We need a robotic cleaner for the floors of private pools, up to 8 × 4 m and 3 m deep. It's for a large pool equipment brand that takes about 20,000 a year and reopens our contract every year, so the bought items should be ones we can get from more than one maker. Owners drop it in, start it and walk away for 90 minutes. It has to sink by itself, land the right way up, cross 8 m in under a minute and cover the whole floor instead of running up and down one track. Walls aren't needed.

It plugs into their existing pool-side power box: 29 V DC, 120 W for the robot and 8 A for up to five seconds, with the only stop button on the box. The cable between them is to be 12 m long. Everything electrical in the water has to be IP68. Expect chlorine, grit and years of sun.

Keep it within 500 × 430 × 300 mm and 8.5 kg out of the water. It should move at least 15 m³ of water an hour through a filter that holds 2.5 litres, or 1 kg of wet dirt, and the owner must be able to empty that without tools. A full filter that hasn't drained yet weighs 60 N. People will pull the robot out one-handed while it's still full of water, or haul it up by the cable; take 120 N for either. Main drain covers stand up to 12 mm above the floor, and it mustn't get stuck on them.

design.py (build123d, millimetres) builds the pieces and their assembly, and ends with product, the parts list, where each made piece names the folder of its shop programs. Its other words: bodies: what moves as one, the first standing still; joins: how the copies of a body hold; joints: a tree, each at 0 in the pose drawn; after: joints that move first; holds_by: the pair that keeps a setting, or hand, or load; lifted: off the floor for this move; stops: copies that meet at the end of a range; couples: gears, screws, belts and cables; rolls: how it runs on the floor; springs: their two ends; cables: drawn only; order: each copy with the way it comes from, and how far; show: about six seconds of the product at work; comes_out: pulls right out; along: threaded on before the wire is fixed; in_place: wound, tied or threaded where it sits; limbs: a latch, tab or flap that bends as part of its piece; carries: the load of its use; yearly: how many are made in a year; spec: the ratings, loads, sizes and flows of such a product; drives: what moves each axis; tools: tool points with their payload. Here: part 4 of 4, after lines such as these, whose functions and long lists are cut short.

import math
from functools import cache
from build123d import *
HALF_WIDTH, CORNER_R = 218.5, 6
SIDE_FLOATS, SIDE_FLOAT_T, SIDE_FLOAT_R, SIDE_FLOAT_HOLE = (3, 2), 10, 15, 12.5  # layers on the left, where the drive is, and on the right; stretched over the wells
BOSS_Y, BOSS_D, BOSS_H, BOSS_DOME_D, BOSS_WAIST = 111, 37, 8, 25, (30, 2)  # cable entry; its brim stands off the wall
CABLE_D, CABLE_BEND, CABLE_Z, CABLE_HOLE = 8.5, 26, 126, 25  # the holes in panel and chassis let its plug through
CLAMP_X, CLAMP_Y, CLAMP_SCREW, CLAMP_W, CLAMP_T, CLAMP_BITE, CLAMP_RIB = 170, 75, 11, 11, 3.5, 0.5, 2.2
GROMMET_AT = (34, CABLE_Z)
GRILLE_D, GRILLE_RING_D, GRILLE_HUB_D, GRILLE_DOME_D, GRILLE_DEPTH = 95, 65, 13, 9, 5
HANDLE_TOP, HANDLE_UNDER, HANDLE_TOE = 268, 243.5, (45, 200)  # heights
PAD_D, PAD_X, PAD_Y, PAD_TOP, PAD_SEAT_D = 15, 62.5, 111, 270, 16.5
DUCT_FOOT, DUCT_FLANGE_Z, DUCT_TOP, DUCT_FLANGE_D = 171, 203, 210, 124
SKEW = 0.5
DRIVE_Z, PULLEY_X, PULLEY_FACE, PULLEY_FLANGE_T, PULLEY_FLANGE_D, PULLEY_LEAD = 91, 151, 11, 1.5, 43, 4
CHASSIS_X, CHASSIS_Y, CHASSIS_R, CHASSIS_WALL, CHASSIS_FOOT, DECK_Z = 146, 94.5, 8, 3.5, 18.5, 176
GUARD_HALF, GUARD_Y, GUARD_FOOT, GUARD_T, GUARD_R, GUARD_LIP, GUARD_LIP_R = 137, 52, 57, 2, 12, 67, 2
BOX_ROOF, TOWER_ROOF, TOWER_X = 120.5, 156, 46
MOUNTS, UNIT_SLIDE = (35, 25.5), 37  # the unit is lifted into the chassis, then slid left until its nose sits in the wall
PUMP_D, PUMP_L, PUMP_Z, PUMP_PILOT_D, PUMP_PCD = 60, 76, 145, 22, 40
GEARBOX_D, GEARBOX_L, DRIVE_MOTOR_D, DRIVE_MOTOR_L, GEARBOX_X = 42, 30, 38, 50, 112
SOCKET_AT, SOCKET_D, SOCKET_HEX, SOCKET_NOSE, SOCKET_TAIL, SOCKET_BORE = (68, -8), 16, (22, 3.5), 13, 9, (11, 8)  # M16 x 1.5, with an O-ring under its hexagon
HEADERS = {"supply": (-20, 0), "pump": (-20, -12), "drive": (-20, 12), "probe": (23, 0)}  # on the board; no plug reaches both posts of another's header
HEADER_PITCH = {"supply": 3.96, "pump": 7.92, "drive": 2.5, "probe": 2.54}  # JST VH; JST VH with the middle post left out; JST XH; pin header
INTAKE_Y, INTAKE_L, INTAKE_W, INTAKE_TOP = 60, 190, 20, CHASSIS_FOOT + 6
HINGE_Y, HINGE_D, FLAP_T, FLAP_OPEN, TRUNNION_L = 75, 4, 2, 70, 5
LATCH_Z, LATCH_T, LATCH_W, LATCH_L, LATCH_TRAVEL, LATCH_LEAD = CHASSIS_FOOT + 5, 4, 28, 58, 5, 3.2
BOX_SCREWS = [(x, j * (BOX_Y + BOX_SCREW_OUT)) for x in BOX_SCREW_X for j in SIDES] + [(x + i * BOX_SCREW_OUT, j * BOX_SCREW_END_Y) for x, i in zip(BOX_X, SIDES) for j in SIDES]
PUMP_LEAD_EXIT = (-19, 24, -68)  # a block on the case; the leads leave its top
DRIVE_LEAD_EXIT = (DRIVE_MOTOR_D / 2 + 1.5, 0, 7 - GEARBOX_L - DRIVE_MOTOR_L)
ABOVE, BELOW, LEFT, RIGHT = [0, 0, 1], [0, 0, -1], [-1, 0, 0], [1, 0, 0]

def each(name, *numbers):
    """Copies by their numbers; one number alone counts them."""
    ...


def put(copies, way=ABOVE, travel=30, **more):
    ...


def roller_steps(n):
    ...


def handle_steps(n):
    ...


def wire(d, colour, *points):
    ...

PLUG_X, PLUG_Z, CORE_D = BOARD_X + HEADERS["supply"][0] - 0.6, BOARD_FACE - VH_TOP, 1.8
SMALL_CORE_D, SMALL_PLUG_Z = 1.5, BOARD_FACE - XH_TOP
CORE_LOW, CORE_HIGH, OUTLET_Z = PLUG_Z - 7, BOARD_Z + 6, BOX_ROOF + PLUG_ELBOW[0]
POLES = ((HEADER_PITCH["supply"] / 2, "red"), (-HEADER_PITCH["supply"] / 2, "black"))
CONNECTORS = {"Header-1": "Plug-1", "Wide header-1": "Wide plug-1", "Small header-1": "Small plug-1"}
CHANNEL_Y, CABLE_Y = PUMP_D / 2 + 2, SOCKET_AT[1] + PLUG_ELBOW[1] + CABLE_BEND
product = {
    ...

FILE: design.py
    # Supply: 29 V from the pool-side box, whose button is the stop. The robot draws 4.1 A (120 W); the box gives 6 A, 8 A for five seconds, and trips above that.
    #   The box and the floating cable's length outside the side boss are left out.
    #   29 V rail: floating cable of 2 x 1 mm2, clamped to the chassis; screwed plug and socket on the motor unit; plug 1 (VH); slow 7 A fuse and surge diode on the board.
    #   5 V rail: regulator on the board, 20 mA, for the controller, the shunt's amplifier, the tilt switch, the leak probe and the thermistor, which are all on the board.
    #   Pump motor, 3.1 A: low-side MOSFET with freewheel diode, shunt and amplifier, plug 2 (wide VH), two leads of 0.75 mm2. It starts on a ramp, and the controller's comparator chops it at 6 A.
    #   Drive motor, 1 A: DRV8870 bridge, which holds it to 1.5 A, plug 3 (XH), two leads of 0.34 mm2. The controller reads its shunt and reverses at an obstacle.
    #   Three seconds at either limit, or 75 C on the board, stop both motors.
    "cables": [
        wire(CABLE_D, "blue",  # floating cable: it slides through the side boss, so the panel comes off along it; then clamp, grommet and plug
             ((-HALF_WIDTH - BOSS_H, BOSS_Y, CABLE_Z), RIGHT), ((-CLAMP_X - CABLE_BEND, BOSS_Y, CABLE_Z), RIGHT), ((-CLAMP_X, BOSS_Y - CABLE_BEND, CABLE_Z), [0, -1, 0]),
             ((-CLAMP_X, GROMMET_AT[0] + CABLE_BEND, CABLE_Z), [0, -1, 0]), ((CABLE_BEND - CLAMP_X, *GROMMET_AT), RIGHT), ((-GUARD_HALF, *GROMMET_AT), RIGHT),
             ((-70, CABLE_Y, CABLE_Z + 8), (1, 0, 0.15)), ((SOCKET_AT[0] - CABLE_BEND, CABLE_Y, OUTLET_Z), RIGHT), ((SOCKET_AT[0], CABLE_Y - CABLE_BEND, OUTLET_Z), [0, -1, 0])),
        *(wire(CORE_D, colour,  # the socket's leads, round the board's edge to plug 1
               ((SOCKET_AT[0] + y, SOCKET_AT[1], BOX_ROOF - SOCKET_TAIL), BELOW), ((SOCKET_AT[0] + y, SOCKET_AT[1] + 6.5, CORE_HIGH), (0, 1, 0)), ((SOCKET_AT[0] + y, CHANNEL_Y - 6, CORE_HIGH), (0, 1, 0)),
               ((SOCKET_AT[0] + y, CHANNEL_Y, CORE_HIGH - 6), BELOW), ((SOCKET_AT[0] + y, CHANNEL_Y, CORE_LOW + 7), BELOW), ((SOCKET_AT[0] + y, CHANNEL_Y - 7, CORE_LOW), (0, -1, 0)),
               ((PLUG_X + 7, -y, CORE_LOW), LEFT), ((PLUG_X, -y, PLUG_Z), ABOVE)) for y, colour in POLES),
        *(wire(CORE_D, colour,  # plug 2, round the pump motor to its lead block
               ((PLUG_X, -HEADERS["pump"][1] - math.copysign(HEADER_PITCH["pump"] / 2, y), PLUG_Z), BELOW), ((PLUG_X - 4.5, 20 - y, CORE_LOW + y / 2), (-0.5, 0.85, 0)), ((18, CHANNEL_Y - 1.5, PLUG_Z + 2 + y), (-0.8, 0.15, 0.6)),
               ((-6, CHANNEL_Y, PLUG_Z + 14 + y), (-1, 0, 0.1)), ((PUMP_LEAD_EXIT[0] - y, PUMP_LEAD_EXIT[1] + 3 - y / 3, PUMP_Z + PUMP_LEAD_EXIT[2] + 7), BELOW)) for y, colour in POLES),
        *(wire(SMALL_CORE_D, colour,  # plug 3, round the pump motor to the drive motor
               ((PLUG_X, -HEADERS["drive"][1] - math.copysign(HEADER_PITCH["drive"] / 2, y), SMALL_PLUG_Z), BELOW), ((PLUG_X - 4.5, -19 - y / 2, SMALL_PLUG_Z - 7 - y / 2), (-0.5, -0.85, 0)),
               ((18, 1.5 - CHANNEL_Y, PLUG_Z + 2 - y), (-0.8, -0.15, 0.6)),
               ((0, -CHANNEL_Y, PLUG_Z + 16 - y), (-0.8, 0, 0.6)), ((-28 - y, -24, DRIVE_Z + DRIVE_LEAD_EXIT[0] - 1 - y / 2), (-0.7, 0.7, 0.1)),
               ((-GEARBOX_X - DRIVE_LEAD_EXIT[2] - y, -4.5, DRIVE_Z + DRIVE_LEAD_EXIT[0] + 1), (0, 1, 0))) for y, colour in POLES),
    ],
    "order": [
        {"group": "drive motor", "steps": [
            {"put": ["Drive motor-1", "Drive rotor-1"]}, put("Drive bracket-1", LEFT), put(each("Gearbox screw", 4), LEFT, 15), put("Cross pin-1", [0, 1, 0], 15)]},
        {"group": "pump motor", "steps": [{"put": ["Pump motor-1", "Pump rotor-1"]}, put("Pump plate-1", ABOVE, 55), put(each("Pump screw", 4), ABOVE, 15)]},
        {"group": "board", "steps": [{"put": ["Control board-1"]}, put([*CONNECTORS, "Leak probe-1"], BELOW, 10)]},
        {"group": "housing lid", "steps": [{"put": ["Housing lid-1"]}, put(["Heat pad-1", "Drive pad-1"], ABOVE, 15)]},
        {"group": "motor unit", "steps": [
            {"put": ["Motor housing-1"]}, put(["Drive bearing inner-1", "Drive bearing outer-1"], LEFT, 35),  # pressed by its outer ring
            put("Output shaft-1", LEFT, 40),  # against an anvil behind the inner ring
            put(["Drive bearing inner-2", "Drive bearing outer-2"], LEFT, 50),  # by a mandrel that bears on both rings
            put("Drive seal-1", LEFT, 45), put("Nose ring-1", LEFT, 35),
            put(["Pump bearing inner-1", "Pump bearing outer-1"], BELOW, 100), put("Star ring-1", BELOW, 100),
            put("Socket seal-1", ABOVE, 10), put("Cable socket-1", ABOVE, 15), put("Socket nut-1", BELOW, 55),
            {"put": ["@drive motor"], "path": [[12, 0, 0], [0, 0, -70]]}, put(each("Bracket screw", 2), BELOW, 80),
            put("@pump motor", BELOW, 130),  # a tube through the empty seal bore backs the bearing's inner ring
            put(each("Plate screw", 4), BELOW, 95), put("Pump seal-1", ABOVE, 35),  # over a sleeve that covers the shaft's flat
            put("@board", BELOW, 45), put(each("Board screw", 4), BELOW, 45), put(list(CONNECTORS.values()), BELOW, 35),
            put("Gasket-1", BELOW, 10), put("@housing lid", BELOW, 15), put(each("Housing screw", len(BOX_SCREWS)), BELOW, 20),
            put(["Cable plug-1", "Plug ring-1"], ABOVE, 15)]},  # after the leak test; the plug has been passed through left panel and chassis first
        roller_steps(1), roller_steps(2), handle_steps(1), handle_steps(2),
        {"group": "left panel", "steps": [
            {"put": ["Left panel-1"]}, put(each("Bush", 1, 2), RIGHT), put("Side boss-1", LEFT, 12), *(put(layer, RIGHT, 55) for layer in each("Side float", SIDE_FLOATS[0]))]},
        {"group": "right panel", "steps": [
            {"put": ["Right panel-1"]}, put(each("Bush", 3, 4), LEFT), *(put(layer, LEFT, 55) for layer in each("Side float", sum(SIDE_FLOATS))[SIDE_FLOATS[0]:])]},
        *({"group": f"tensioner {n}", "steps": [{"put": [f"Eccentric-{n}"]}, put(f"Guide roller-{n}", RIGHT, 35)]} for n in (1, 2)),
        {"group": "bag", "steps": [{"put": ["Bag band-1"]}, put("Bag end-1", LEFT, 10), put("Bag end-2", RIGHT, 10), put("Bag hem-1", BELOW, 10)]},
        *({"group": f"latch {n}", "steps": [{"put": [f"Latch keeper-{n}"]}, put(f"Latch-{n}", ABOVE, 15), put(f"Latch spring-{n}", ABOVE, 10)]} for n in (1, 2)),
        {"group": "bottom lid", "steps": [
            {"put": ["Bottom lid-1"]}, put("@latch 1", BELOW, 15), put("@latch 2", BELOW, 15), put(each("Keeper screw", 4), BELOW, 25),
            put(each("Intake flap", 2)), put(each("Bag support", 2), ABOVE, 35), put(each("Valve frame", 2)), put(each("Frame screw", 4), ABOVE, 35), put("@bag", ABOVE, 140)]},
        {"group": "body", "steps": [
            {"put": ["Chassis-1"]}, {"put": ["@motor unit"], "path": [[UNIT_SLIDE, 0, 0], [0, 0, -190]]}, put(each("Mounting screw", 4), ABOVE, 20),
            put("Grommet-1", LEFT, 10), put("Cable clamp-1", LEFT, 10), put(each("Clamp screw", 2), LEFT), put(each("Drain flap", 1, 2), LEFT, 10), put(each("Drain flap", 3, 4), RIGHT, 10),
            put("Motor guard-1", BELOW, 170), put(each("Guard screw", 4), BELOW, 180),
            put("Pulley flange-1", LEFT), put("Motor pulley-1", LEFT), put("Pulley flange-2", LEFT), put("Pulley washer-1", LEFT), put("Pulley screw-1", LEFT),
            put("@right panel", RIGHT, 90), put(each("Panel screw", 5, 6, 7, 8), RIGHT, 75), put("@roller 1", LEFT, 380), put("@roller 2", LEFT, 380),  # the rollers lie on the bench
            *({"put": [band], "in_place": "wound"} for band in each("Belt", 2)),  # looped slack over the pulley and the free end of their roller
            put("@tensioner 1", LEFT, 40), put("@tensioner 2", LEFT, 40), put("@left panel", LEFT, 90), put(each("Panel screw", 4), LEFT, 75),
            put(each("Tensioner screw", 2), LEFT, 75),  # once the eccentrics have been turned from above
            put(each("Float", 2), ABOVE, 15), put("Shell-1", ABOVE, 130), put(each("Shell screw", 4), BELOW, 180),
            put("Top panel-1", ABOVE, 40), put("@handle 1"), put("@handle 2"), put(each("Handle screw", 4), BELOW, 210),
            put("Propeller-1"), put("Propeller washer-1"), put("Propeller screw-1"), put("Duct ring-1", ABOVE, 45), put(each("Duct screw", 4)),
            put("Centre cover-1", ABOVE, 80), put(each("Cover screw", 2)), put(each("Tab", 2))]},
        {"put": ["@bottom lid"]}, put("@body", ABOVE, 160, aside={"Latch-1": [LATCH_TRAVEL, 0, 0], "Latch-2": [-LATCH_TRAVEL, 0, 0]}),
    ],
    "show": [
        {"move": {"pump": 1080, "front flap": FLAP_OPEN, "rear flap": FLAP_OPEN, "skew": SKEW}, "seconds": 0.8},
        {"move": {"pump": 5400, "drive": 720}, "seconds": 2.3, "steady": True},
        {"move": {"pump": 5760, "skew": -SKEW}, "seconds": 0.2, "steady": True},
        {"move": {"pump": 10080, "drive": 0}, "seconds": 2.3, "steady": True},
        {"move": {"pump": 10800, "front flap": 0, "rear flap": 0, "skew": 0}, "seconds": 0.6},
    ],
    "carries": [{"on": ["Bottom lid-1"], "newtons": 60}],  # a bag full of dirt and water, before it has drained
    "spec": {
        "size": [440, 380, 270], "grams": 7700, "volts": 29, "watts": 120,
        "ip": 68,  # of the motor unit and the socket; the body floods
        "loads": [{"on": "Handle-1", "newtons": 120, "way": ABOVE, "at": [0, -PAD_Y, HANDLE_UNDER]},  # lifted by one handle, full of water
                  {"on": "Cable clamp-1", "newtons": 120, "way": [0, 1, 0], "at": [-CLAMP_X, CLAMP_Y, CABLE_Z]}],  # or hauled in by the cable
        "flows": [{"of": "water", "bar": 0.05, "in": [0, INTAKE_Y, CHASSIS_FOOT], "out": [GRILLE_RING_D / 3, 0, DUCT_TOP],
                   "open": {"front flap": FLAP_OPEN, "rear flap": FLAP_OPEN}, "bore": 8}],
    },
}
